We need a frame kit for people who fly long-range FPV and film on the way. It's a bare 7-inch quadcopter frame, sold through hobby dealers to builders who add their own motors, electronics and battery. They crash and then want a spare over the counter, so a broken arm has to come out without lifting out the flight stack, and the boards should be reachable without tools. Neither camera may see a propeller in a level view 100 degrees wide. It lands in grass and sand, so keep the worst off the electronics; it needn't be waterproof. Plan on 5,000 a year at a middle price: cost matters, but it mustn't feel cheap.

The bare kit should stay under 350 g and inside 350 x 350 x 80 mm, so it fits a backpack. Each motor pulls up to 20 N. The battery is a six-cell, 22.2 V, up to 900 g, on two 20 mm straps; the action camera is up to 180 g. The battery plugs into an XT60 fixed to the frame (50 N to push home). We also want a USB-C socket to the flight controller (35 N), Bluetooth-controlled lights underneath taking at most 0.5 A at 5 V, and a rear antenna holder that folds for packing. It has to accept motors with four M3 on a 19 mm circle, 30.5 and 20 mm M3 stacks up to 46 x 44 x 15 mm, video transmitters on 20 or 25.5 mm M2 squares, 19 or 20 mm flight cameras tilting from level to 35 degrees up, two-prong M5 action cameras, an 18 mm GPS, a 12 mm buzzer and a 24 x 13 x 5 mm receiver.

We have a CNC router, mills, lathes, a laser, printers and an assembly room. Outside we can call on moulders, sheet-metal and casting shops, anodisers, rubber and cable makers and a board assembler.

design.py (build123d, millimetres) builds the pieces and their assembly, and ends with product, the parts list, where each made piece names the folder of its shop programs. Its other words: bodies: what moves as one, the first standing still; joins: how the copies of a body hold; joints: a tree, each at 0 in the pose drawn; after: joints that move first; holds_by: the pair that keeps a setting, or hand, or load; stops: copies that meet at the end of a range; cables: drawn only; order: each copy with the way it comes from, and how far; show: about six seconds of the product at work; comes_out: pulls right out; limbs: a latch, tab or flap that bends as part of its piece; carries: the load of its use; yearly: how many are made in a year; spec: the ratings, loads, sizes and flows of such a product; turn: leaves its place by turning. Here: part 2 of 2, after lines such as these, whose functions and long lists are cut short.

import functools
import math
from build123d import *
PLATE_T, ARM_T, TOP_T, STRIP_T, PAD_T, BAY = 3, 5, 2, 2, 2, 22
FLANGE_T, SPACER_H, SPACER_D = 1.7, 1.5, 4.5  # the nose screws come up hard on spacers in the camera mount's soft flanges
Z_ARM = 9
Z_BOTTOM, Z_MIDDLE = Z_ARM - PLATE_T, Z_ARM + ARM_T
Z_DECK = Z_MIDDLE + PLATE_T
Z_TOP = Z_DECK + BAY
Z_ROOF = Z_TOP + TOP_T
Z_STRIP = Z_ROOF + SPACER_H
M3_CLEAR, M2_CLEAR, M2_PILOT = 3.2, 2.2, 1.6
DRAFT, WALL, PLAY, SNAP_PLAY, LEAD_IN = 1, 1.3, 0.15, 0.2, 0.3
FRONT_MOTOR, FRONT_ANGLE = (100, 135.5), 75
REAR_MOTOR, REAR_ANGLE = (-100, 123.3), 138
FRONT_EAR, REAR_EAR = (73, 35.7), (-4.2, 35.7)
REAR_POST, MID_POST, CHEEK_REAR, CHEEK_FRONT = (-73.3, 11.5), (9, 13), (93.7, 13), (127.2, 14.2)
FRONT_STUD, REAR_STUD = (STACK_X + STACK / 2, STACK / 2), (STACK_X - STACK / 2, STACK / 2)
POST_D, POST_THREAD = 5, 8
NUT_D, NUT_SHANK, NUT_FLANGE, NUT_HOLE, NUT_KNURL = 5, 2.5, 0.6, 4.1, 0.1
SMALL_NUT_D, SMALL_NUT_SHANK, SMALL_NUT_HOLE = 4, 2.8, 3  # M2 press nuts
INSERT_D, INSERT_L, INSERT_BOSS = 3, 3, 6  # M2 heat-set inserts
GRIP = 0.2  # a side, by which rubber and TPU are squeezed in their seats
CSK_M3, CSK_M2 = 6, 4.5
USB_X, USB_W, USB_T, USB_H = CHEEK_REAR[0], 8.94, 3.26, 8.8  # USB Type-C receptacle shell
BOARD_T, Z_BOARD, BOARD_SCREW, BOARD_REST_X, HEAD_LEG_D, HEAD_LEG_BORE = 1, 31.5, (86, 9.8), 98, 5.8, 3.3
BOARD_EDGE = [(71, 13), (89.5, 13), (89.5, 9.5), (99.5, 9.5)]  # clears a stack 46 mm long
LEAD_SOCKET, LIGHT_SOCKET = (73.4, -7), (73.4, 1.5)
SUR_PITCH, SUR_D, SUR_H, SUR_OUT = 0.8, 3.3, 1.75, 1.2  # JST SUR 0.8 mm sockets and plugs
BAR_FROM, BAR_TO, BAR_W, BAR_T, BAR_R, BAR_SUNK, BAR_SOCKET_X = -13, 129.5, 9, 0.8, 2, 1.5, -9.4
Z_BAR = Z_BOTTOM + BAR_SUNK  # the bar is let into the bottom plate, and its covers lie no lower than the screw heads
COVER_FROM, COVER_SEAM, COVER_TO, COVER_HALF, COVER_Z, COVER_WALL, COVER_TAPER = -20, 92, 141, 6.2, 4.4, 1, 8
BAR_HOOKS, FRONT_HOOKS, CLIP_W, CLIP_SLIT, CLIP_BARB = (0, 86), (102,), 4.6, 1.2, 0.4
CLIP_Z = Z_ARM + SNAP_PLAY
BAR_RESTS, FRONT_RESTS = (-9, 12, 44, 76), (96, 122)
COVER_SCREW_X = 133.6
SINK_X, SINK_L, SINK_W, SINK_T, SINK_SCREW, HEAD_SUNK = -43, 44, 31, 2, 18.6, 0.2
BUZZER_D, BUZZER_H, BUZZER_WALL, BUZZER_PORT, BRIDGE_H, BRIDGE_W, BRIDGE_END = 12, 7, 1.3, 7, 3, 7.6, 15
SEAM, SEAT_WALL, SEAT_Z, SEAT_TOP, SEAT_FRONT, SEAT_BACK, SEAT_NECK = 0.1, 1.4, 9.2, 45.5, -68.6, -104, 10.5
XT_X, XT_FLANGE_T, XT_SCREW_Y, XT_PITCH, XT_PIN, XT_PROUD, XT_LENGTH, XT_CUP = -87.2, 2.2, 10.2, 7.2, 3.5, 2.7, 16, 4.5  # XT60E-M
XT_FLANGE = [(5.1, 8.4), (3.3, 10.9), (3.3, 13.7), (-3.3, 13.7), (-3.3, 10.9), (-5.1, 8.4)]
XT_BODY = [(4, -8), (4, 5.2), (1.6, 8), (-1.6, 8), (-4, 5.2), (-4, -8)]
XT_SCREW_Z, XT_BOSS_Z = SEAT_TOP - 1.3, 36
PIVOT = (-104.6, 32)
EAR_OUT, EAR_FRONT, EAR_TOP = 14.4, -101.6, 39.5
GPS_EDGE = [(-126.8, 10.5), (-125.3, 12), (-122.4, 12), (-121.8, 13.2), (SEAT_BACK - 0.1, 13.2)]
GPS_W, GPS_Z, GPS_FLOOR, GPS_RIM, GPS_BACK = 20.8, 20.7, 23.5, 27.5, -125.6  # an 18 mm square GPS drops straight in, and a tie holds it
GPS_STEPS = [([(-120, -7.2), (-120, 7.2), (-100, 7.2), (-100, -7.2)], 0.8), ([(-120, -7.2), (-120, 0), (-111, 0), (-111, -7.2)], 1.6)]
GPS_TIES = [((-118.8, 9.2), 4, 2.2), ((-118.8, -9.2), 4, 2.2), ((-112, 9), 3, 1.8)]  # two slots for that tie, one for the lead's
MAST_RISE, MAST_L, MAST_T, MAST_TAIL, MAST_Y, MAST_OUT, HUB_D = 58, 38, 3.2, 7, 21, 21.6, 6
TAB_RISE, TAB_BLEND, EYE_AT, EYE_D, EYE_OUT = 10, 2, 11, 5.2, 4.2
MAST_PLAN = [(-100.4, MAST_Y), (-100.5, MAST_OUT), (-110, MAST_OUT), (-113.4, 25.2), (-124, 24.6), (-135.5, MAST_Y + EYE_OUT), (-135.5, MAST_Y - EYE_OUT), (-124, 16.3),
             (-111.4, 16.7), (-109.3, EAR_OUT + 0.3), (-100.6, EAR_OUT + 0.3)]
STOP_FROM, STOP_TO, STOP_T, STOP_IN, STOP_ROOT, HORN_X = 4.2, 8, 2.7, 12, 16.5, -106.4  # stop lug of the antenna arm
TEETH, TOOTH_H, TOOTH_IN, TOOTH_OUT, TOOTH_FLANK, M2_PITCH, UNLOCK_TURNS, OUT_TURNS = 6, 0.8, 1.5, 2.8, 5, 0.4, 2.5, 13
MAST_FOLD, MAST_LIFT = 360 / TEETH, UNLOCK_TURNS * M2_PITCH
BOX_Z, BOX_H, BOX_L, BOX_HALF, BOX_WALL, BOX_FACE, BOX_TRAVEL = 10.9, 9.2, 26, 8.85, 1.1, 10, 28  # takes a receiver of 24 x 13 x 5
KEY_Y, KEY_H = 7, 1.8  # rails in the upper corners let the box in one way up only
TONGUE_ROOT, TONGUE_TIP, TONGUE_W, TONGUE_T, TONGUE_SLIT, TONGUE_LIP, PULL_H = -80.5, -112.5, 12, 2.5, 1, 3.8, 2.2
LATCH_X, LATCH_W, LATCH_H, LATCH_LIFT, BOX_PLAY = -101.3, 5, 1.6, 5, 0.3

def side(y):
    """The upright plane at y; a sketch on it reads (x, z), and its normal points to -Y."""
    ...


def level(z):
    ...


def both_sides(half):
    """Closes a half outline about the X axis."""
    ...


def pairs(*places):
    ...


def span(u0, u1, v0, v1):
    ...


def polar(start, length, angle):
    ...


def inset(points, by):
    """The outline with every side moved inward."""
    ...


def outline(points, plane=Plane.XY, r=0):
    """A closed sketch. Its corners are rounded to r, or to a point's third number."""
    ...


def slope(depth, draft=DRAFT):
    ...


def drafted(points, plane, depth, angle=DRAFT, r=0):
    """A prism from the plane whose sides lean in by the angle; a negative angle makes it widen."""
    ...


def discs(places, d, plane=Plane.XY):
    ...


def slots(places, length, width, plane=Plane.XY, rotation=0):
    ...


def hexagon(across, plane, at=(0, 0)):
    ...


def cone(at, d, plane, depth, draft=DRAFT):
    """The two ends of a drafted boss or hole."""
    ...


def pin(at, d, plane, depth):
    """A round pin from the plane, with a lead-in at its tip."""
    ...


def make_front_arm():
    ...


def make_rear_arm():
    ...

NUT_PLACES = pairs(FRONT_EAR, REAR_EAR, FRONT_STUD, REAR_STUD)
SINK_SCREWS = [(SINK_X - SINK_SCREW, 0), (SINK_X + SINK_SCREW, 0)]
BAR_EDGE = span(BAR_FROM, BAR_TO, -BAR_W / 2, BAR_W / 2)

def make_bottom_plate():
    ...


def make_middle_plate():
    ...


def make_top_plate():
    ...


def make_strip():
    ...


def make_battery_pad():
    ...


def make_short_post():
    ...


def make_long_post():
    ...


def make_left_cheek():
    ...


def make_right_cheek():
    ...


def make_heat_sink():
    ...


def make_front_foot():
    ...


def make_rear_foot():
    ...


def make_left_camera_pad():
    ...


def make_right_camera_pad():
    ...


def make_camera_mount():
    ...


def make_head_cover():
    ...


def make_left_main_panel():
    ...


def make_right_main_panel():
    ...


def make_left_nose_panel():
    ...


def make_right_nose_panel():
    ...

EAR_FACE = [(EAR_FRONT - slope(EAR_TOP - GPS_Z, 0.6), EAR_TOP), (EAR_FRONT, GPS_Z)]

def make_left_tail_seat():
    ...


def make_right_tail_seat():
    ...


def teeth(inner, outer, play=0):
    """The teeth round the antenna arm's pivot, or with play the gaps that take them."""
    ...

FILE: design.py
def gps_screw_holes():
    """The pivot holes of the GPS mount; the right one sinks its screw's head."""
    with BuildPart() as part:
        extrude(discs([PIVOT], M2_CLEAR, side(SEAT_NECK - 0.5)), -20)
        extrude(discs([PIVOT], M2_CLEAR, side(0.5 - SEAT_NECK)), 20)
        extrude(discs([PIVOT], 4.1, side(2 - EAR_OUT)), 16)
    return part.part


def make_gps_mount():
    (x, z), inner = PIVOT, SEAT_NECK + 0.1
    folded = 180 - MAST_RISE + MAST_FOLD
    shoulder = [polar(polar(PIVOT, r, folded), STOP_T / 2, folded + 90) for r in (6.4, 3.4)]
    lean = lambda height: slope(1, 0.6) * (height - z)
    with BuildPart() as part:
        add(drafted(both_sides(GPS_EDGE), level(GPS_Z), GPS_RIM - GPS_Z))
        # two ears clasp the tail seats and bear on their buttresses; horn and shoulder are the antenna arm's stops
        with BuildPart() as ears:
            extrude(outline([(x - 6.6, GPS_Z), *shoulder, (x - 3.2, z + 1.6), (HORN_X, z + 3), (HORN_X + 0.05, EAR_TOP), *EAR_FACE], side(0)), EAR_OUT + 1, both=True)
            with BuildSketch(Plane.YZ):
                Polygon((inner + lean(GPS_Z), GPS_Z), (EAR_OUT, GPS_Z), (EAR_OUT, EAR_TOP), (inner + lean(EAR_TOP), EAR_TOP), align=None)
                mirror(about=Plane.YZ)
            extrude(amount=-150, mode=Mode.INTERSECT)
        add(drafted(span(GPS_BACK, -100, -GPS_W / 2, GPS_W / 2), level(GPS_FLOOR), 16, -0.6), mode=Mode.SUBTRACT)
        extrude(outline(span(SEAT_BACK - 0.1, -100, -SEAT_NECK - 0.05, SEAT_NECK + 0.05), level(GPS_Z)), GPS_FLOOR - GPS_Z + 0.2, mode=Mode.SUBTRACT)
        for step, depth in GPS_STEPS:
            extrude(outline(step, level(GPS_FLOOR)), -depth, mode=Mode.SUBTRACT)
        for at, length, width in GPS_TIES:
            extrude(slots([at], length, width, level(GPS_Z)), GPS_FLOOR - GPS_Z, mode=Mode.SUBTRACT)
        add(teeth(TOOTH_IN, TOOTH_OUT))
        add(gps_screw_holes(), mode=Mode.SUBTRACT)
    return part.part


MAST_BEND = polar(PIVOT, MAST_L, 180 - MAST_RISE)
MAST_EYE = polar(MAST_BEND, EYE_AT, 180 - TAB_RISE)
EYE_PLANE = Plane((MAST_EYE[0], MAST_Y, MAST_EYE[1]), x_dir=Vector(1, 0, 0).rotate(Axis.Y, TAB_RISE), z_dir=Vector(0, 0, 1).rotate(Axis.Y, TAB_RISE))


def make_antenna_arm():
    mitre = MAST_T / 2 / math.cos(math.radians(MAST_RISE - TAB_RISE) / 2)
    spine = [(polar(PIVOT, MAST_TAIL, -MAST_RISE), MAST_T / 2, MAST_RISE, 0), (MAST_BEND, mitre, (MAST_RISE + TAB_RISE) / 2, 0),
             (polar(MAST_EYE, EYE_OUT + 1, 180 - TAB_RISE), MAST_T / 2, TAB_RISE, 0)]
    bar = [polar(at, way * half, 90 - rise) for way in (1, -1) for at, half, rise, _ in spine[::way]]
    bar[1], bar[4] = (*bar[1], TAB_BLEND + MAST_T), (*bar[4], TAB_BLEND)
    with BuildPart() as part:
        with BuildPart(mode=Mode.PRIVATE) as plan:
            extrude(outline(MAST_PLAN), 75)
            extrude(discs([(0, 0)], 2 * EYE_OUT, EYE_PLANE), 3, both=True)
        with BuildPart(mode=Mode.PRIVATE) as lug:
            corners = span(STOP_FROM, STOP_TO, -STOP_T / 2, STOP_T / 2)
            add(drafted([polar(polar(PIVOT, r, 180 - MAST_RISE), s, 90 - MAST_RISE) for r, s in corners], side(STOP_ROOT), STOP_ROOT - STOP_IN, 0.6))
            split(bisect_by=Plane.YZ.offset(HORN_X), keep=Keep.BOTTOM)
        for depth in (7, -5):
            add(drafted(bar, side(MAST_Y), depth, 2))
        add(plan.part, mode=Mode.INTERSECT)
        loft(cone(PIVOT, HUB_D, side(MAST_Y), MAST_Y - EAR_OUT), ruled=True)
        loft(cone(PIVOT, HUB_D, side(MAST_Y), MAST_Y - MAST_OUT), ruled=True)
        add(teeth(TOOTH_IN - 0.2, HUB_D / 2 + 0.2, 0.03), mode=Mode.SUBTRACT)
        extrude(discs([PIVOT], 2 * TOOTH_IN, side(EAR_OUT)), -TOOTH_H - 0.2, mode=Mode.SUBTRACT)
        add(lug.part)
        extrude(discs([PIVOT], M2_CLEAR, side(MAST_OUT)), MAST_OUT, mode=Mode.SUBTRACT)
        extrude(discs([(MAST_EYE[0], MAST_Y)], EYE_D, level(MAST_EYE[1])), MAST_T, both=True, mode=Mode.SUBTRACT)
    return part.part


def make_receiver_box():
    back, front, floor = SEAT_BACK - 0.05, SEAT_BACK + BOX_L, BOX_Z + BOX_WALL
    with BuildPart() as part:
        edge = both_sides([(back - 1.4, BOX_FACE), (back, BOX_FACE), (back, BOX_HALF), (front, BOX_HALF)])
        add(drafted(edge, level(BOX_Z), BOX_H, 0.6))
        add(drafted(span(back - 0.2, front - BOX_WALL - 0.1, BOX_WALL + 0.1 - BOX_HALF, BOX_HALF - BOX_WALL - 0.1), level(floor), BOX_H, -0.6), mode=Mode.SUBTRACT)
        for hand in (1, -1):  # rebates for the rails
            extrude(outline(span(back, front + 1, hand * (KEY_Y - BOX_PLAY), hand * BOX_FACE), level(BOX_Z + BOX_H)), -KEY_H, mode=Mode.SUBTRACT)
        # notch for the receiver's wires
        add(drafted(span(front - 3, front + 1, -2.5, 2.5), level(floor + 3), BOX_H, -DRAFT), mode=Mode.SUBTRACT)
        # the latch: a tongue in the floor with a barb; a fingertip lifts its end and draws it by the ridge
        gap = TONGUE_W / 2 + TONGUE_SLIT
        add(drafted(span(TONGUE_TIP, TONGUE_ROOT, -gap, gap), level(BOX_Z), BOX_H, -0.6), mode=Mode.SUBTRACT)
        top, lip = BOX_Z + TONGUE_T, BOX_Z + TONGUE_T + TONGUE_LIP
        with BuildPart():
            add(drafted(span(TONGUE_TIP, front - 0.5, -TONGUE_W / 2, TONGUE_W / 2), level(BOX_Z), lip - BOX_Z, 0.6))
            # the lip closes the box's face and keeps the receiver in
            for x0, x1 in ((TONGUE_TIP - 1, back - 1.4), (back - 0.1, front)):
                extrude(outline(span(x0, x1, -gap, gap), level(top)), TONGUE_LIP, mode=Mode.SUBTRACT)
        barb = [(LATCH_X, BOX_Z), (LATCH_X, BOX_Z - LATCH_H), (LATCH_X + 0.8, BOX_Z - LATCH_H), (LATCH_X + 3.8, BOX_Z)]
        extrude(outline(barb, side(0)), LATCH_W / 2, both=True)
        add(drafted(span(TONGUE_TIP, TONGUE_TIP + 1.6, -TONGUE_W / 2, TONGUE_W / 2), level(BOX_Z), -PULL_H))
    return part.part


# ---------------------------------------------------------------- light covers and buzzer mount
def clip_slits(hooks):
    with BuildPart() as part:
        for x, y in pairs(*[(x + way * (CLIP_W + CLIP_SLIT) / 2, COVER_HALF - 1) for x in hooks for way in (1, -1)]):
            add(drafted(span(x - CLIP_SLIT / 2, x + CLIP_SLIT / 2, y - 1.5, y + 1.5), level(COVER_Z + COVER_WALL), 8, -DRAFT))
    return part.part


def cover_room(start, end, closed):
    """The hollow of a light cover, open at the end toward the other cover."""
    rim = span(*((start, end + 3) if closed < 0 else (start - 3, end)), -COVER_HALF, COVER_HALF)
    return drafted(inset(rim, COVER_WALL), level(Z_BOTTOM), COVER_Z + COVER_WALL - Z_BOTTOM, COVER_TAPER)


def light_cover(start, end, closed, hooks, rests):
    floor, inner = COVER_Z + COVER_WALL, COVER_HALF - COVER_WALL
    with BuildPart() as part:
        add(drafted(span(start - 3, end + 3, -COVER_HALF, COVER_HALF), level(Z_BOTTOM), COVER_Z - Z_BOTTOM, COVER_TAPER))
        add(drafted(span(start, end, -10, 10), level(Z_BOTTOM), COVER_Z - Z_BOTTOM), mode=Mode.INTERSECT)
        add(cover_room(start, end, closed), mode=Mode.SUBTRACT)
        for hand in (1, -1):
            for x in rests:  # the light bar lies on these
                rest = [(3.2, floor), (inner + 0.2, floor), (inner + 0.2, Z_BOTTOM), (BAR_W / 2, Z_BOTTOM), (BAR_W / 2, Z_BAR - BAR_T), (3.2, Z_BAR - BAR_T)]
                extrude(outline([(hand * y, z) for y, z in rest], Plane.YZ.offset(x)), 0.5, both=True)
            for x in hooks:
                hook = [(inner, Z_BOTTOM), (COVER_HALF, Z_BOTTOM), (COVER_HALF + 0.05, CLIP_Z), (COVER_HALF + 0.1 + CLIP_BARB, CLIP_Z),
                        (COVER_HALF + 0.1 + CLIP_BARB, CLIP_Z + 0.3), (COVER_HALF - 0.1, CLIP_Z + 1.5), (inner + 0.1, CLIP_Z + 1.5)]
                extrude(outline([(hand * y, z) for y, z in hook], Plane.YZ.offset(x)), CLIP_W / 2, both=True)
        add(clip_slits(hooks), mode=Mode.SUBTRACT)
    return part.part


def make_light_bar_cover():
    return light_cover(COVER_FROM, COVER_SEAM - 0.1, -1, BAR_HOOKS, BAR_RESTS)


def make_front_light_cover():
    at = (COVER_SCREW_X, 0)
    with BuildPart() as part:
        add(light_cover(COVER_SEAM + 0.1, COVER_TO, 1, FRONT_HOOKS, FRONT_RESTS))
        loft(cone(at, 7, level(COVER_Z + COVER_WALL), Z_BOTTOM - COVER_Z - COVER_WALL), ruled=True)
        with Locations(Location((*at, COVER_Z), (180, 0, 0))):
            CounterSinkHole(M2_CLEAR / 2, CSK_M2 / 2, counter_sink_angle=90)
    return part.part


def make_buzzer_mount():
    reach = MID_POST[1]
    with BuildPart() as part:
        extrude(slots([(0, 0)], 2 * reach + BRIDGE_W, BRIDGE_W, rotation=90), BRIDGE_H)
        extrude(outline(span(-10, 10, -BRIDGE_END, BRIDGE_END)), BRIDGE_H, mode=Mode.INTERSECT)
        loft(cone((0, 0), BUZZER_D + 2 * BUZZER_WALL + 0.2, level(0), BUZZER_H), ruled=True)
        loft(cone((0, 0), BUZZER_D - 2 * GRIP, level(BUZZER_WALL), BUZZER_H, -0.6), ruled=True, mode=Mode.SUBTRACT)
        Hole(BUZZER_PORT / 2)
        with Locations(*pairs((0, reach))):
            Hole(POST_D / 2 - GRIP)
    return part.part


# ---------------------------------------------------------------- circuit boards
def make_adapter_board():
    with BuildPart() as part:
        extrude(outline(both_sides(BOARD_EDGE), r=1), BOARD_T)
        with Locations(*pairs(BOARD_SCREW)):
            Hole(M2_CLEAR / 2)
    return part.part


def make_light_bar():
    with BuildPart() as part:
        extrude(outline(BAR_EDGE, r=BAR_R), BAR_T)
    return part.part


# ---------------------------------------------------------------- bought parts
def xt_flange():
    return [*XT_FLANGE, *[(-x, -y) for x, y in XT_FLANGE]]


def make_battery_socket():
    """XT60E-M housing; the top of its flange is z = 0."""
    with BuildPart() as part:
        extrude(outline(xt_flange(), r=0.8), -XT_FLANGE_T)
        extrude(outline(XT_BODY, level(XT_PROUD), 0.5), -XT_LENGTH)
        extrude(outline(inset(XT_BODY, 0.7), level(XT_PROUD)), -8, mode=Mode.SUBTRACT)
        with Locations(*pairs((0, XT_SCREW_Y))):
            CounterBoreHole(M2_CLEAR / 2, 1.85, SEAT_TOP - XT_SCREW_Z)
        with Locations(*pairs((0, XT_PITCH / 2))):
            Hole(XT_PIN / 2)
    return part.part


def make_socket_pin():
    """A slit XT60 pin with its solder cup; its tip is z = 0."""
    with BuildPart() as part:
        extrude(discs([(0, 0)], XT_PIN), 0.7 - XT_LENGTH - XT_CUP)
        fillet(part.edges().sort_by(Axis.Z)[-1], 0.7)
        Hole(0.7, 5)
        with PolarLocations(0, 2, 0, 180):
            Box(XT_PIN, 0.3, 10, mode=Mode.SUBTRACT)
    return part.part


def make_usb_socket():
    with BuildPart() as part:
        extrude(slots([(0, 0)], USB_W, USB_T, rotation=90), USB_H)
        extrude(slots([(0, 0)], 8.34, 2.56, level(USB_H), 90), -6.2, mode=Mode.SUBTRACT)
        extrude(outline(span(-0.35, 0.35, -3.35, 3.35)), USB_H - 1.2)
    return part.part


def sur_socket(ways):
    """Side entry, with its mouth toward -X."""
    half = (ways - 1) * SUR_PITCH / 2 + 1.1
    with BuildPart() as part:
        extrude(outline(span(-SUR_D / 2, SUR_D / 2, -half - 0.4, half + 0.4)), SUR_H)
        extrude(outline(span(-SUR_D / 2, SUR_D / 2 - 1, -half, half), level(0.25)), SUR_H - 0.5, mode=Mode.SUBTRACT)
    return part.part


def sur_plug(ways):
    half = (ways - 1) * SUR_PITCH / 2 + 1.12
    with BuildPart() as part:
        extrude(outline(span(-SUR_D / 2 - SUR_OUT, SUR_D / 2 - 1, -half, half), level(0.25)), SUR_H - 0.5)
    return part.part


def screw(d, length, head, key, depth):
    """A socket screw from the half section of its head, which is given from the shank outward and up."""
    top = max(z for _, z, *_ in head)
    with BuildPart() as part:
        revolve(outline([(0, -length), (0.38 * d, -length), (d / 2, 0.12 * d - length), *head, (0, top)], Plane.XZ), Axis.Z)
        extrude(hexagon(key, level(top)), -depth, mode=Mode.SUBTRACT)
    return part.part


def button_screw(length):
    return screw(3, length, [(1.5, 0), (2.85, 0), (2.85, 0.3), (2.3, 1.3, 1.8), (1.2, 1.65)], 2, 1.1)


def countersunk_screw(d, length, across, key):
    return screw(d, length, [(d / 2, (d - across) / 2), (across / 2, 0)], key, d / 2)


def cap_screw(length):
    return screw(2, length, [(1, 0), (1.9, 0), (1.9, 1.8), (1.75, 2)], 1.5, 1.1)


def round_screw(length):
    return screw(2, length, [(1, 0), (1.75, 0), (1.75, 1.3, 0.9)], 1.3, 0.8)


def knurled_nut(d, across, hole, shank):
    with BuildPart() as part:
        extrude(discs([(0, 0)], across), NUT_FLANGE)
        add(pin((0, 0), hole + NUT_KNURL, Plane.XY, -shank))
        Hole(d / 2)
    return part.part


def make_spacer():
    with BuildPart() as part:
        extrude(discs([(0, 0)], SPACER_D), SPACER_H)
        Hole(M3_CLEAR / 2)
    return part.part


def make_insert():
    with BuildPart() as part:
        extrude(discs([(0, 0)], INSERT_D), -INSERT_L)
        Hole(1)
    return part.part


# ---------------------------------------------------------------- assembly
def arm_places(motor, angle):
    """The right arm is the left one turned over."""
    left = Pos(*motor) * Rot(0, 0, angle)
    return [Pos(0, 0, Z_ARM) * left, Pos(0, 0, Z_MIDDLE) * Rot(180, 0, 0) * left]


def foot_places(motor, angle):
    return [Pos(motor[0], hand * motor[1]) * Rot(0, 0, hand * angle) for hand in (1, -1)]


def from_above(z, *places):
    return [Pos(x, y, z) for x, y in pairs(*places)]


def from_below(*places):
    return [Pos(x, y, Z_BOTTOM) * Rot(180, 0, 0) for x, y in pairs(*places)]


def on_pivot(y):
    return Pos(PIVOT[0], y, PIVOT[1]) * Rot(-math.copysign(90, y), 0, 0)


Z_PARTS = Z_BOARD + BOARD_T
BAR_PLACE = Pos(0, 0, Z_BAR) * Rot(180, 0, 0)
LIGHT_PLACES = [Pos(*LIGHT_SOCKET, Z_PARTS), Pos(BAR_SOCKET_X, 0, Z_BAR)]
SPARE_PLUG = (30, -6)  # the flight controller's end of the six-way lead lies on the middle plate

if __name__ == "__main__":
    front_arm, rear_arm, strip, front_foot, rear_foot = make_front_arm(), make_rear_arm(), make_strip(), make_front_foot(), make_rear_foot()
    short_post, long_post, insert, spacer, socket_pin = make_short_post(), make_long_post(), make_insert(), make_spacer(), make_socket_pin()
    press_nut, small_nut = knurled_nut(3, NUT_D, NUT_HOLE, NUT_SHANK), knurled_nut(2, SMALL_NUT_D, SMALL_NUT_HOLE, SMALL_NUT_SHANK)
    button = {length: button_screw(length) for length in (6, 8, 10, 14, 18, 32)}
    top_screw, small_screw = countersunk_screw(3, 6, CSK_M3, 2), countersunk_screw(2, 4, CSK_M2, 1.3)
    board_screw, socket_screw = round_screw(3), round_screw(8)
    light_socket, light_plug, lead_plug = sur_socket(3), sur_plug(3), sur_plug(6)
    here = Location()
    assembly = Compound(children=[
        Pos(0, 0, Z_BOTTOM) * make_bottom_plate(),  # Bottom plate-1
        Pos(0, 0, Z_MIDDLE) * make_middle_plate(),  # Middle plate-1
        Pos(0, 0, Z_TOP) * make_top_plate(),  # Top plate-1
        *[place * front_arm for place in arm_places(FRONT_MOTOR, FRONT_ANGLE)],  # Front arm
        *[place * rear_arm for place in arm_places(REAR_MOTOR, REAR_ANGLE)],  # Rear arm
        *[place * front_foot for place in foot_places(FRONT_MOTOR, FRONT_ANGLE)],  # Front foot pad
        *[place * rear_foot for place in foot_places(REAR_MOTOR, REAR_ANGLE)],  # Rear foot pad
        *[place * short_post for place in from_above(Z_DECK, MID_POST)],  # Short post
        *[place * long_post for place in from_above(Z_ARM, REAR_POST)],  # Long post
        here * make_left_cheek(),  # Left cheek-1
        here * make_right_cheek(),  # Right cheek-1
        here * make_left_camera_pad(),  # Left camera pad-1
        here * make_right_camera_pad(),  # Right camera pad-1
        here * make_head_cover(),  # Head cover-1
        here * make_camera_mount(),  # Action camera mount-1
        Pos(0, 0, Z_STRIP) * strip,  # Strip-1

        Pos(0, 0, Z_STRIP + STRIP_T) * Rot(180, 0, 0) * strip,  # Strip-2
        Pos(0, 0, Z_ROOF) * make_battery_pad(),  # Battery pad-1
        here * make_left_main_panel(),  # Left main panel-1
        here * make_right_main_panel(),  # Right main panel-1
        here * make_left_nose_panel(),  # Left nose panel-1
        here * make_right_nose_panel(),  # Right nose panel-1
        here * make_left_tail_seat(),  # Left tail seat-1
        here * make_right_tail_seat(),  # Right tail seat-1
        here * make_gps_mount(),  # GPS mount-1
        here * make_antenna_arm(),  # Antenna arm-1
        here * make_receiver_box(),  # Receiver box-1
        Pos(MID_POST[0], 0, Z_DECK) * make_buzzer_mount(),  # Buzzer mount-1
        Pos(SINK_X, 0, Z_ARM) * make_heat_sink(),  # Heat sink-1
        here * make_light_bar_cover(),  # Light bar cover-1
        here * make_front_light_cover(),  # Front light cover-1
        BAR_PLACE * make_light_bar(),  # Light bar-1
        Pos(0, 0, Z_BOARD) * make_adapter_board(),  # Adapter board-1
        Pos(USB_X, 0, Z_PARTS) * make_usb_socket(),  # USB socket-1
        Pos(*LEAD_SOCKET, Z_PARTS) * sur_socket(6),  # Lead socket-1
        Pos(*LEAD_SOCKET, Z_PARTS) * lead_plug,  # Lead plug-1
        Pos(*SPARE_PLUG, Z_DECK - 0.25) * Rot(0, 0, 180) * lead_plug,  # Lead plug-2
        *[place * light_socket for place in LIGHT_PLACES],  # Light socket
        *[place * light_plug for place in LIGHT_PLACES],  # Light plug
        Pos(XT_X, 0, SEAT_TOP) * make_battery_socket(),  # Battery socket-1
        *[place * socket_pin for place in from_above(SEAT_TOP + XT_PROUD - 0.7, (XT_X, XT_PITCH / 2))],  # Socket pin
        *[Pos(x, y, Z_DECK) * press_nut for x, y in NUT_PLACES],  # Press nut
        *[Pos(x, y, Z_BOTTOM) * Rot(180, 0, 0) * small_nut for x, y in SINK_SCREWS],  # Small nut
        Pos(COVER_SCREW_X, 0, Z_ARM) * small_nut,  # Small nut-3
        *[place * insert for place in [*from_above(Z_BOARD, BOARD_SCREW), on_pivot(SEAT_NECK), on_pivot(-SEAT_NECK)]],  # Insert
        *[place * spacer for place in from_above(Z_ROOF, CHEEK_REAR, CHEEK_FRONT)],  # Spacer
        *[place * button[32] for place in from_below(FRONT_STUD, REAR_STUD)],  # Stack screw
        *[place * button[18] for place in from_below(MID_POST, CHEEK_REAR)],  # Root screw
        *[place * button[14] for place in from_below(FRONT_EAR, REAR_EAR)],  # Ear screw
        *[place * button[10] for place in from_above(Z_STRIP + STRIP_T, CHEEK_REAR, CHEEK_FRONT)],  # Nose screw
        *[place * button[8] for place in from_below(CHEEK_FRONT)],  # Cheek screw
        *[place * button[6] for place in from_below(REAR_POST)],  # Post screw
        *[place * top_screw for place in from_above(Z_ROOF, REAR_POST, MID_POST)],  # Top screw
        *[Pos(x, y, Z_ARM + SINK_T - HEAD_SUNK) * small_screw for x, y in SINK_SCREWS],  # Small screw
        Pos(COVER_SCREW_X, 0, COVER_Z) * Rot(180, 0, 0) * small_screw,  # Small screw-3
        *[place * board_screw for place in from_above(Z_PARTS, BOARD_SCREW)],  # Board screw
        *[place * socket_screw for place in from_above(XT_SCREW_Z, (XT_X, XT_SCREW_Y))],  # Socket screw
        on_pivot(MAST_OUT) * cap_screw(16),  # Pivot screw-1
        on_pivot(2 - EAR_OUT) * cap_screw(6),  # GPS screw-1
    ])


def copies(name, *numbers):
    return [f"{name}-{n}" for n in numbers]


def thread(male, d, pitch, z0, z1, at=(0, 0)):
    return {"male": male, "d": d, "pitch": pitch, "from": [*at, z0], "to": [*at, z1]}


def made(folder, material, finish, **more):
    return {"folder": folder, "material": material, "finish": finish, **more}


def put(names, way, travel):
    return {"put": names, "from": way, "travel": travel}


def ribbon(ways, *way):
    """The wires of a signal lead, side by side at the plug's pitch."""
    return [{"d": 0.55, "finish": "black rubber", "through": [["frame", [x, y + (k - (ways - 1) / 2) * SUR_PITCH, z], to] for (x, y, z), to in way]}
            for k in range(ways)]


PHENOLIC = "phenolic laminate", "#3c3c3e plastic"
CARBON = "carbon fibre laminate", "#3c3c3e plastic"
BLACK, DARK_METAL = "#343436 plastic", "#38393c anodised"
UP, DOWN, LEFT, RIGHT, FORE, AFT = [0, 0, 1], [0, 0, -1], [0, 1, 0], [0, -1, 0], [1, 0, 0], [-1, 0, 0]
PLUG_END, Z_WIRE, Z_BAR_WIRE = SUR_D / 2 + SUR_OUT, Z_PARTS + SUR_H / 2, Z_BAR + SUR_H / 2
Z_CUPS = SEAT_TOP + XT_PROUD - XT_LENGTH - XT_CUP / 2
THRUST, XT_PUSH, USB_PUSH = 20, 50, 35  # newtons: one motor at full throttle, and the two plugs going in

product = {
    "name": "7-inch deadcat FPV quadcopter frame",
    "yearly": 5000,
    "pieces": {
        "Bottom plate": made("bottom_plate", *PHENOLIC),
        "Middle plate": made("middle_plate", *PHENOLIC),
        "Top plate": made("top_plate", *PHENOLIC),
        "Front arm": made("front_arm", *CARBON),
        "Rear arm": made("rear_arm", *CARBON),
        "Strip": made("strip", *PHENOLIC),
        "Battery pad": made("battery_pad", "rubber", "#404043 rubber"),
        "Short post": made("short_post", "aluminium 6061-T6", DARK_METAL),
        "Long post": made("long_post", "aluminium 6061-T6", DARK_METAL),
        "Left cheek": made("left_cheek", "aluminium 7075-T6", DARK_METAL),
        "Right cheek": made("right_cheek", "aluminium 7075-T6", DARK_METAL),
        "Heat sink": made("heat_sink", "aluminium 6061-T6", DARK_METAL),
        "Front foot pad": made("front_foot", "TPU", BLACK),
        "Rear foot pad": made("rear_foot", "TPU", BLACK),
        "Left camera pad": made("left_camera_pad", "silicone", "black rubber"),
        "Right camera pad": made("right_camera_pad", "silicone", "black rubber"),
        "Action camera mount": made("camera_mount", "TPU", BLACK),
        "Head cover": made("head_cover", "ABS", BLACK),
        "Left main panel": made("left_main_panel", "ABS", BLACK),
        "Right main panel": made("right_main_panel", "ABS", BLACK),
        "Left nose panel": made("left_nose_panel", "ABS", BLACK),
        "Right nose panel": made("right_nose_panel", "ABS", BLACK),
        "Left tail seat": made("left_tail_seat", "ABS", BLACK),
        "Right tail seat": made("right_tail_seat", "ABS", BLACK),
        "GPS mount": made("gps_mount", "PP", BLACK),
        "Antenna arm": made("antenna_arm", "PP", BLACK),
        "Receiver box": made("receiver_box", "PP", BLACK),
        "Buzzer mount": made("buzzer_mount", "TPU", BLACK),
        "Light bar cover": made("light_bar_cover", "PP", "clear"),
        "Front light cover": made("front_light_cover", "PP", "clear"),
        "Adapter board": made("adapter_board", "FR4", "black plastic"),
        "Light bar": made("light_bar", "FR4", "white plastic"),
        "USB socket": {"bought": "USB-C receptacle, vertical, 8.8 high, 16 pins, 5 V 3 A", "material": "stainless steel 304", "finish": "nickel", "grams": 0.7},
        "Lead socket": {"bought": "JST SUR socket SM06B, 6 ways, 0.5 A", "material": "PA6", "finish": "white plastic", "grams": 0.05},
        "Lead plug": {"bought": "JST SUR plug 06SUR, 6 ways, 0.5 A", "material": "PA6", "finish": "white plastic", "grams": 0.05},
        "Light socket": {"bought": "JST SUR socket SM03B, 3 ways, 0.5 A", "material": "PA6", "finish": "white plastic", "grams": 0.03},
        "Light plug": {"bought": "JST SUR plug 03SUR, 3 ways, 0.5 A", "material": "PA6", "finish": "white plastic", "grams": 0.03},
        "Battery socket": {"bought": "XT60E-M panel connector, 60 A", "material": "PA6", "finish": "#38383a plastic", "grams": 2},
        "Socket pin": {"bought": "XT60E-M panel connector, 60 A", "material": "brass C360", "finish": "gold", "grams": 1.3},
        "Press nut": {"bought": "M3 knurled press nut 5 x 3.1", "material": "steel C45", "finish": "blackened steel", "grams": 0.2,
                      "threads": [thread(False, 3, 0.5, NUT_FLANGE, -NUT_SHANK)]},
        "Small nut": {"bought": "M2 knurled press nut 4 x 3.4", "material": "steel C45", "finish": "blackened steel", "grams": 0.15,
                      "threads": [thread(False, 2, 0.4, NUT_FLANGE, -SMALL_NUT_SHANK)]},
        "Insert": {"bought": "INSERT M2x3"},
        "Spacer": {"bought": "round spacer for M3, 4.5 x 3.2 x 1.5", "material": "aluminium 6061-T6", "finish": DARK_METAL, "grams": 0.03},
        # every screw that runs in metal comes with a dry thread-locking patch
        "Stack screw": {"bought": "ISO7380 M3x32", "finish": "nickel"},
        "Root screw": {"bought": "ISO7380 M3x18", "finish": "nickel"},
        "Ear screw": {"bought": "ISO7380 M3x14", "finish": "nickel"},
        "Nose screw": {"bought": "ISO7380 M3x10", "finish": "nickel"},
        "Cheek screw": {"bought": "ISO7380 M3x8", "finish": "nickel"},
        "Post screw": {"bought": "ISO7380 M3x6", "finish": "nickel"},
        "Top screw": {"bought": "countersunk socket screw DIN 7991 M3x6", "material": "bolt steel 23MnB4", "finish": "nickel", "grams": 0.4,
                      "threads": [thread(True, 3, 0.5, -1.5, -6)]},
        "Small screw": {"bought": "ISO10642 M2x4", "finish": "nickel"},
        "Board screw": {"bought": "round head socket screw M2x3", "material": "bolt steel 23MnB4", "finish": "blackened steel", "grams": 0.15,
                        "threads": [thread(True, 2, 0.4, 0, -3)]},
        "Socket screw": {"bought": "round head thread-forming screw M2x8", "material": "bolt steel 23MnB4", "finish": "blackened steel", "grams": 0.25,
                         "threads": [thread(True, 2, -0.4, 0, -8)]},
        "Pivot screw": {"bought": "ISO4762 M2x16", "finish": "blackened steel"},
        "GPS screw": {"bought": "ISO4762 M2x6", "finish": "blackened steel"},
    },
    "bodies": {"frame": ["Bottom plate-1"], "pivot screw": ["Pivot screw-1"], "antenna arm": ["Antenna arm-1"], "receiver box": ["Receiver box-1"]},
    "joins": [
        *[[nut, "Middle plate-1", "press"] for nut in copies("Press nut", *range(1, 9))],
        *[[nut, "Bottom plate-1", "press"] for nut in copies("Small nut", 1, 2, 3)],
        ["Insert-1", "Head cover-1", "press"], ["Insert-2", "Head cover-1", "press"],
        ["Insert-3", "Left tail seat-1", "press"], ["Insert-4", "Right tail seat-1", "press"],
        *[[f"{end} foot pad-{n}", f"{end} arm-{n}", "press"] for end in ("Front", "Rear") for n in (1, 2)],
        *[[f"{hand} camera pad-1", f"{hand} cheek-1", "press"] for hand in ("Left", "Right")],
        *[[f"{hand} nose panel-1", f"{hand} cheek-1", "snap"] for hand in ("Left", "Right")],
        *[[f"{hand} main panel-1", f"{post} post-{n}", "snap"] for n, hand in ((1, "Left"), (2, "Right")) for post in ("Short", "Long")],
        ["Left tail seat-1", "Long post-1", "press"], ["Right tail seat-1", "Long post-2", "press"],
        *[[spacer, "Action camera mount-1", "press"] for spacer in copies("Spacer", 1, 2, 3, 4)],
        ["Buzzer mount-1", "Short post-1", "press"], ["Buzzer mount-1", "Short post-2", "press"],
        ["Light bar cover-1", "Bottom plate-1", "snap"], ["Front light cover-1", "Bottom plate-1", "snap"],
        ["Battery pad-1", "Top plate-1", "glue"],  # self-adhesive
        *[[socket, "Adapter board-1", "solder"] for socket in ("USB socket-1", "Lead socket-1", "Light socket-1")],
        ["Light socket-2", "Light bar-1", "solder"],
        ["Lead plug-1", "Lead socket-1", "press"], ["Light plug-1", "Light socket-1", "press"], ["Light plug-2", "Light socket-2", "press"],
        ["Lead plug-2", "Middle plate-1", "rests"],
    ],
    "joints": [
        {"name": "antenna clamp", "type": "screw", "on": "frame", "moves": "pivot screw", "at": [PIVOT[0], MAST_OUT, PIVOT[1]], "axis": LEFT,
         "pitch": M2_PITCH, "range": [0, 360 * OUT_TURNS], "comes_out": True},
        {"name": "antenna", "type": "turn-slide", "on": "frame", "moves": "antenna arm", "at": [PIVOT[0], MAST_Y, PIVOT[1]], "axis": LEFT,
         "range": {"slide": [0, MAST_LIFT], "turn": [-MAST_FOLD, 0]}, "after": {"antenna clamp": 360 * UNLOCK_TURNS, "antenna.slide": MAST_LIFT},
         "holds_by": ["Antenna arm-1", "GPS mount-1"]},  # lifts off its teeth and folds back to level
        {"name": "receiver release", "type": "slide", "on": "frame", "moves": "receiver box", "at": [SEAT_BACK, 0, BOX_Z + BOX_H / 2], "axis": AFT,
         "range": [0, BOX_TRAVEL], "comes_out": True, "after": {"latch": LATCH_LIFT}, "holds_by": ["Receiver box-1", "Left tail seat-1"]},
    ],
    "limbs": [{"name": "latch", "of": "Receiver box-1", "at": [TONGUE_ROOT, 0, BOX_Z + TONGUE_T / 2], "axis": LEFT, "range": [0, LATCH_LIFT],
               "box": [[TONGUE_TIP - 1, -TONGUE_W / 2 - 0.3, BOX_Z - PULL_H - 0.5], [TONGUE_ROOT, TONGUE_W / 2 + 0.3, BOX_Z + BOX_H]]}],
    "stops": [{"joint": "antenna.turn", "at": at, "between": ["Antenna arm-1", "GPS mount-1"]} for at in (0, -MAST_FOLD)],
    # Rails. Battery, 22.2 V, 60 A: XT60 pins, two 12 AWG leads, whose free ends wait for the builder's speed controller. Unplugging is the stop.
    # 5 V, 0.5 A: the builder's flight controller, six-way lead, adapter board, 0.5 A resettable fuse, three-way lead (pin 1 to pin 1), light bar (0.42 A at most).
    # USB 5 V, 0.5 A: USB socket, its own 0.5 A resettable fuse, its own wire of the six-way lead, the flight controller's USB input. It feeds no lights.
    # An ESD array at the USB socket clamps this rail and both data lines
    # 3.3 V, 20 mA: the adapter board's regulator, for its Bluetooth module, which drives the lights through a 5 V buffer. The kit has no motors or sensors.
    "cables": [
        *[{"d": 4.4, "finish": finish, "through": [["frame", [XT_X + XT_PIN / 2, y, Z_CUPS], FORE], ["frame", [-30, y, Z_CUPS], FORE],
                                                   ["frame", [REAR_STUD[0] - 6, y, Z_CUPS], FORE]]}
          for y, finish in ((XT_PITCH / 2, "black rubber"), (-XT_PITCH / 2, "red rubber"))],
        *ribbon(6, ([LEAD_SOCKET[0] - PLUG_END, LEAD_SOCKET[1], Z_WIRE], AFT), ([56, SPARE_PLUG[1], 26], [-0.5, 0, -1]), ([48, SPARE_PLUG[1], Z_DECK + 1], AFT),
                ([SPARE_PLUG[0] + PLUG_END, SPARE_PLUG[1], Z_DECK + 0.65], AFT)),
        *ribbon(3, ([LIGHT_SOCKET[0] - PLUG_END, LIGHT_SOCKET[1], Z_WIRE], AFT), ([40, 0, Z_WIRE], AFT), ([0, 0, 27], [-1, 0, -0.3]),
                ([BAR_SOCKET_X - PLUG_END - 3.5, 0, Z_MIDDLE], DOWN), ([BAR_SOCKET_X - PLUG_END - 3.5, 0, Z_BAR_WIRE + 3], DOWN),
                ([BAR_SOCKET_X - PLUG_END, 0, Z_BAR_WIRE], FORE)),
    ],
    "order": [
        {"group": "light", "steps": [{"put": ["Light bar-1"]}, put(["Light socket-2"], UP, 10), put(["Light plug-2"], AFT, 10)]},
        {"put": ["Bottom plate-1"]}, put(copies("Small nut", 1, 2), DOWN, 10), put(["Small nut-3"], UP, 10),
        put(["Heat sink-1"], UP, 15), put(copies("Small screw", 1, 2), UP, 15),
        # with the plate turned over, the light bar lies in its channel until the covers are on
        put(["@light"], DOWN, 15), put(["Light bar cover-1"], DOWN, 15), put(["Front light cover-1"], DOWN, 15), put(["Small screw-3"], DOWN, 15),
        # the stack screws join the two plates loosely; each arm slides in between them to the end of its fork and gets its ear screw
        {"group": "clamp", "steps": [{"put": ["Middle plate-1"]}, put(copies("Press nut", *range(1, 9)), UP, 10)]},
        put(["@clamp"], UP, 20), put(copies("Stack screw", 1, 2, 3, 4), DOWN, 45),
        *[step for n, (arm, way) in enumerate((("Front arm-1", LEFT), ("Front arm-2", RIGHT), ("Rear arm-1", LEFT), ("Rear arm-2", RIGHT)), 1)
          for step in (put([arm], way, 60), put(copies("Ear screw", n), DOWN, 25))],
        put([*copies("Short post", 1, 2), *copies("Long post", 1, 2)], UP, 40), put([*copies("Root screw", 1, 2), *copies("Post screw", 1, 2)], DOWN, 30),
        # the head cover stands on its pins; each cheek slides onto its peg and is clocked by the two plates under it
        {"group": "adapter", "steps": [{"put": ["Adapter board-1"]}, put(["USB socket-1", "Lead socket-1", "Light socket-1"], UP, 15)]},
        {"group": "head", "steps": [{"put": ["Head cover-1"]}, put(copies("Insert", 1, 2), UP, 10), put(["@adapter"], UP, 15), put(copies("Board screw", 1, 2), UP, 15)]},
        {"group": "left cheek", "steps": [{"put": ["Left cheek-1"]}, put(["Left camera pad-1"], RIGHT, 15)]},
        {"group": "right cheek", "steps": [{"put": ["Right cheek-1"]}, put(["Right camera pad-1"], LEFT, 15)]},
        put(["@head"], UP, 45),
        put(["@left cheek"], LEFT, 40), put(["Root screw-3", "Cheek screw-1"], DOWN, 30),
        put(["@right cheek"], RIGHT, 40), put(["Root screw-4", "Cheek screw-2"], DOWN, 30),
        put(["Buzzer mount-1", "Lead plug-2"], UP, 30), put(["Lead plug-1", "Light plug-1"], AFT, 10),
        {"group": "left seat", "steps": [{"put": ["Left tail seat-1"]}, put(["Insert-3"], LEFT, 15)]},
        {"group": "right seat", "steps": [{"put": ["Right tail seat-1"]}, put(["Insert-4"], RIGHT, 15)]},
        {"group": "tail", "steps": [{"put": ["@left seat"]}, put(["@right seat"], RIGHT, 20), put(["Battery socket-1", *copies("Socket pin", 1, 2)], UP, 30),
                                    put(copies("Socket screw", 1, 2), UP, 20), put(["GPS mount-1"], AFT, 20), put(["GPS screw-1"], RIGHT, 15),
                                    put(["Antenna arm-1"], LEFT, 15), put(["Pivot screw-1"], LEFT, 25)]},
        put(["@tail"], UP, 45),
        put(["Top plate-1"], UP, 25), put(copies("Top screw", 1, 2, 3, 4), UP, 20),
        {"group": "mount", "steps": [{"put": ["Action camera mount-1"]}, put(copies("Spacer", 1, 2, 3, 4), DOWN, 10)]},
        put(["@mount"], UP, 20), put(copies("Strip", 1, 2), UP, 20), put(copies("Nose screw", 1, 2, 3, 4), UP, 25),
        *[{"put": [f"{name} main panel-1"], "path": [[0, 8 * hand, 0], [0, 0, 9.5], [0, 40 * hand, 0]]} for name, hand in (("Left", 1), ("Right", -1))],
        put(["Left nose panel-1"], LEFT, 20), put(["Right nose panel-1"], RIGHT, 20), put(["Battery pad-1"], UP, 20),
        put([*copies("Front foot pad", 1, 2), *copies("Rear foot pad", 1, 2)], DOWN, 20),
        put(["Receiver box-1"], AFT, 35),
    ],
    "show": [{"light": True, "seconds": 0.4}, {"move": {"antenna clamp": 360 * UNLOCK_TURNS}, "seconds": 0.5}, {"move": {"antenna.slide": MAST_LIFT}, "seconds": 0.2},
             {"move": {"antenna.turn": -MAST_FOLD}, "seconds": 0.9}, {"move": {"latch": LATCH_LIFT}, "seconds": 0.3},
             {"move": {"receiver release": BOX_TRAVEL - 4}, "seconds": 0.9}, {"move": {"receiver release": 0}, "seconds": 0.9},
             {"move": {"latch": 0}, "seconds": 0.3}, {"move": {"antenna.turn": 0}, "seconds": 0.9}, {"move": {"antenna.slide": 0}, "seconds": 0.2},
             {"move": {"antenna clamp": 0}, "seconds": 0.5}],
    "carries": [{"on": ["Battery pad-1"], "newtons": 9}, {"on": ["Action camera mount-1"], "newtons": 1.8}],
    "spec": {"size": [298, 315, 69], "grams": 341, "volts": 22.2,
             "loads": [{"on": "Front arm-1", "newtons": THRUST, "way": UP, "at": [*FRONT_MOTOR, Z_MIDDLE]},
                       {"on": "Rear arm-1", "newtons": THRUST, "way": UP, "at": [*REAR_MOTOR, Z_MIDDLE]},
                       {"on": "Battery socket-1", "newtons": XT_PUSH, "way": DOWN}, {"on": "USB socket-1", "newtons": USB_PUSH, "way": DOWN}]},
}
